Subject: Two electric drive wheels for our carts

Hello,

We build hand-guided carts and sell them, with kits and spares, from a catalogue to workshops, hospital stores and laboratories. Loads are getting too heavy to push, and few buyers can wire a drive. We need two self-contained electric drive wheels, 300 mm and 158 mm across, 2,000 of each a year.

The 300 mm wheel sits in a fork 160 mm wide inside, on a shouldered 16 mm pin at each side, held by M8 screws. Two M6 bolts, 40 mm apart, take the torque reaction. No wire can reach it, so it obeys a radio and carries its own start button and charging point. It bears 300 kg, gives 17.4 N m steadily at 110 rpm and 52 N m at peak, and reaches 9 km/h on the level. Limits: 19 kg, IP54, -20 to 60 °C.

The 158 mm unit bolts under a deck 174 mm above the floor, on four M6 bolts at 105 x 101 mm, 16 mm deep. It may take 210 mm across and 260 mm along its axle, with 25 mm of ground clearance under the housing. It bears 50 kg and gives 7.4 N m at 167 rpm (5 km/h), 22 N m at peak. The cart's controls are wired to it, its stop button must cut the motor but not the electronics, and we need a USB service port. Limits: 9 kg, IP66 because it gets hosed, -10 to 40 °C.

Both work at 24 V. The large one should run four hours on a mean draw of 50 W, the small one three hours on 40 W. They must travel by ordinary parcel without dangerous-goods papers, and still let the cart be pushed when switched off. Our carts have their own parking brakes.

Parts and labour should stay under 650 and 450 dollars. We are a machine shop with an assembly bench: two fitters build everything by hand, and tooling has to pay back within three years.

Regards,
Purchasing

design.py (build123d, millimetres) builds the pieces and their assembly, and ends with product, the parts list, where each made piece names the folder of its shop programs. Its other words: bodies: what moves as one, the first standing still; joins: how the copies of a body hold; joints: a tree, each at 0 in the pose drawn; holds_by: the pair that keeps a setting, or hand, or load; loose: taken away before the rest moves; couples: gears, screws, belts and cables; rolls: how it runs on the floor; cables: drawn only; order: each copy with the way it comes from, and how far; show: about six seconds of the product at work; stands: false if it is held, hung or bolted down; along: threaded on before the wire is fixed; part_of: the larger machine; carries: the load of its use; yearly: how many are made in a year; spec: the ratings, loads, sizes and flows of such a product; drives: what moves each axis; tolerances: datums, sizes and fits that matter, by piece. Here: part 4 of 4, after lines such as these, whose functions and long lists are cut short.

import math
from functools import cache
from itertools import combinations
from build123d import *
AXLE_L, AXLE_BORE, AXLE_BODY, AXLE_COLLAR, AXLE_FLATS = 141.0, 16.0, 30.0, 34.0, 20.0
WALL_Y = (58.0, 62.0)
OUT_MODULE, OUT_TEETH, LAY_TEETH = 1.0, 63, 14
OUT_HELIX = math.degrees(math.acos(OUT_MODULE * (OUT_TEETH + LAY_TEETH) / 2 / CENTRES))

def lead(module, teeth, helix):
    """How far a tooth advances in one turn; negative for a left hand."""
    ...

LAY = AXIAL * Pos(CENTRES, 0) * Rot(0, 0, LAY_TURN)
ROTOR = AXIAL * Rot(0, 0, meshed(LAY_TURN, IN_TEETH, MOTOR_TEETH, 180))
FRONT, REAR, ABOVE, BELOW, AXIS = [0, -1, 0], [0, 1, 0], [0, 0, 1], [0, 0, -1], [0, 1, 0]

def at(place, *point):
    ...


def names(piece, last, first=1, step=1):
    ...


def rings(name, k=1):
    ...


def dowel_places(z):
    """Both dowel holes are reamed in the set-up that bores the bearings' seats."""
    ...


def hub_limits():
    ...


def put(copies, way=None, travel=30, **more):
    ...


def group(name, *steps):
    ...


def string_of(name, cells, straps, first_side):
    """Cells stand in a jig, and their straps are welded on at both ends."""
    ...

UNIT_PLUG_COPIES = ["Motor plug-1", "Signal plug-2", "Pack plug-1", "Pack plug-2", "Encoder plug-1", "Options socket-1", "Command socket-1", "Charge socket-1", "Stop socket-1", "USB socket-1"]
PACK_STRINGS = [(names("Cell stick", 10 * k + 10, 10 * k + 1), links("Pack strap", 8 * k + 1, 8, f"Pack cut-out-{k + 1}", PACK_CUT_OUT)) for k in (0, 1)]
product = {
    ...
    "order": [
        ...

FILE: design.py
        group("front shell", put("Front shell-1"), put("Axle seal-1", REAR), put(rings("Main bearing"), REAR), put("Shell O-ring-1", REAR, 15),
              put(["Keypad-1", "Keypad button-1"], FRONT, 10), put("Socket seal-1", FRONT, 10), put("Charging socket-1", FRONT), put(names("Socket screw", 2), FRONT, 15)),
        put("Main wave washer-1", FRONT), put("@front shell", FRONT), put(names("Shell screw", 8), FRONT),
        put("Cover ring-1", FRONT, 20), put(names("Ring screw", 2), FRONT, 15), put("Cover ring-2", REAR), put(names("Ring screw", 4, 3), REAR, 15),
        put("Axle seal-2", REAR, 20),  # over a fitting sleeve, which keeps its lip off the axle's flats
        put("Locking collar-1", REAR, 15), put("Collar screw-1", [1, 0, 0], 20), put("Through shaft-1", FRONT, AXLE_L),
        group("unit",
              put("Chassis-1"), put(names("Insert", 6), ABOVE, 12), put(names("Insert", 10, 7), REAR),
              group("output shaft", put("Output shaft-1"), put(rings("Output bearing"), FRONT, 55), put(rings("Output bearing", 2), REAR)),
              group("gear cover", put("Gear cover-1"), put(names("Dowel", 2), REAR, 15), put("Output seal-1", REAR, 40), put("@output shaft", REAR, 70), put("Bore circlip-1", REAR, 20),
                    put(rings("Lay bearing"), REAR, 15), put("Gear key-1", ABOVE, 10), put("Output gear-1", REAR, 20)),  # pressed on at the bench, with the shaft's wheel end backed up
              put("Gear O-ring-1", FRONT, 70), put("@gear cover", FRONT, 80),
              group("lay shaft", put("Lay shaft-1"), put("Lay gear-1", REAR, 20), put("Lay shim-1", REAR, 10), put(rings("Lay bearing", 2), REAR, 10)),
              put("@lay shaft", REAR, 130, lead=lead(OUT_MODULE, LAY_TEETH, OUT_HELIX), at=at(LAY, 0, 0, 0)),  # pressed, with a tube anvil under the inner ring; the output gear is free to turn
              group("pinned motor", put(["Unit motor-1", "Unit motor rotor-1"]), put("Motor pinion-1", FRONT, 20), put("Pinion pin-1", at(Location((0, 0, 0), ROTOR.orientation), 1, 0, 0), 12)),
              group("motor", put("Gear housing-1"), put("@pinned motor", REAR), put(names("Motor screw", 4), FRONT)),
              put("@motor", REAR, 130), put(names("Gearbox screw", 6), FRONT, 20),
              put("End cap-1", FRONT, 30), put("Wheel key-1", ABOVE, 10),
              group("wheel", put("Wheel core-1"), put("Small tread-1", in_place="poured")),
              put("@wheel", FRONT, 65), put("Wheel circlip-1", FRONT, 10),
              group("drive board", put("Drive board-1"), put(UNIT_PLUG_COPIES, BELOW, 10), put("Thermal pad-2", ABOVE, 10)),  # with the packs' two leads plugged in
              put("@drive board", ABOVE), put(names("Drive board screw", 4), ABOVE, 15), put(["Button panel-1", "Socket gasket-1"], REAR, 10),
              put("Plate gasket-1", ABOVE, 10), put("Mounting plate-1", ABOVE), put(names("Plate screw", 6), ABOVE, 15),
              put(names("Pack standoff", 3), REAR),
              group("battery", put("Pack cradle-1"), put(names("Tie screw", 2), FRONT, 15), put(names("Pack tie", 2), REAR, 15),
                    string_of("left pack", *PACK_STRINGS[0], FRONT), put("@left pack", REAR, 100), string_of("right pack", *PACK_STRINGS[1], FRONT), put("@right pack", REAR, 100),
                    group("rear cradle", put("Pack cradle-2"), put(names("Cell cushion", 20), FRONT, 10), put(names("Pack coupler", 2), REAR, 10)),
                    put("@rear cradle", REAR, 15), put(names("Tie screw", 4, 3), REAR, 15)),
              put("@battery", REAR, 125), put(names("Pack screw", 3), REAR, 15),
              group("battery cover", put("Battery cover-1"), put(names("Insert", 12, 11), REAR, 12), put("Vent membrane-2", FRONT), put("Cover gasket-1", FRONT, 15)),
              put("@battery cover", REAR, 140), put([*names("Centring spacer", 2), *names("Limiting sleeve", 2)], REAR), put(names("Cover screw", 4), REAR, 35),
              put(["Stop jumper-1", "USB bung-1"], REAR, 15),
              group("cable cover", put("Cable cover-1"), put("Cable seal-1", REAR, 15), put("Cable seal-2", REAR, 15)),
              put("@cable cover", REAR, 25), put(names("Cable cover screw", 2), REAR, 15)),
        put("@unit", [1, 0, 0], 100),
    ],
    "show": [{"move": {"roll": 1000}, "seconds": 3.5}, {"move": {"roll": 0}, "seconds": 2.5}],
    "carries": [{"on": ["Large tread-1"], "newtons": 2940, "way": ABOVE}, {"on": ["Small tread-1"], "newtons": 490, "way": ABOVE}],
    "tolerances": {"Gear cover": dowel_places(WALL_Y[1] - 2), "Gear housing": dowel_places(WALL_Y[1] + 2), "Front shell": hub_limits(), "Rear shell": hub_limits()},
    "stands": False,
    "rolls": {"along": [1, 0, 0], "wheels": [["large wheel", "Large tread-1"], ["small wheel", "Small tread-1"]]},
    "part_of": "hand-guided cart",
    "spec": {"grams": 17000 + 8100, "volts": 24, "watts": 200 + 130, "ip": 66, "celsius": [-20, 60], "mates": [["Mounting plate-1", "M6"]],
             "loads": [{"joint": "large wheel", "newton_metres": 52}, {"joint": "small wheel", "newton_metres": 22}]},
}
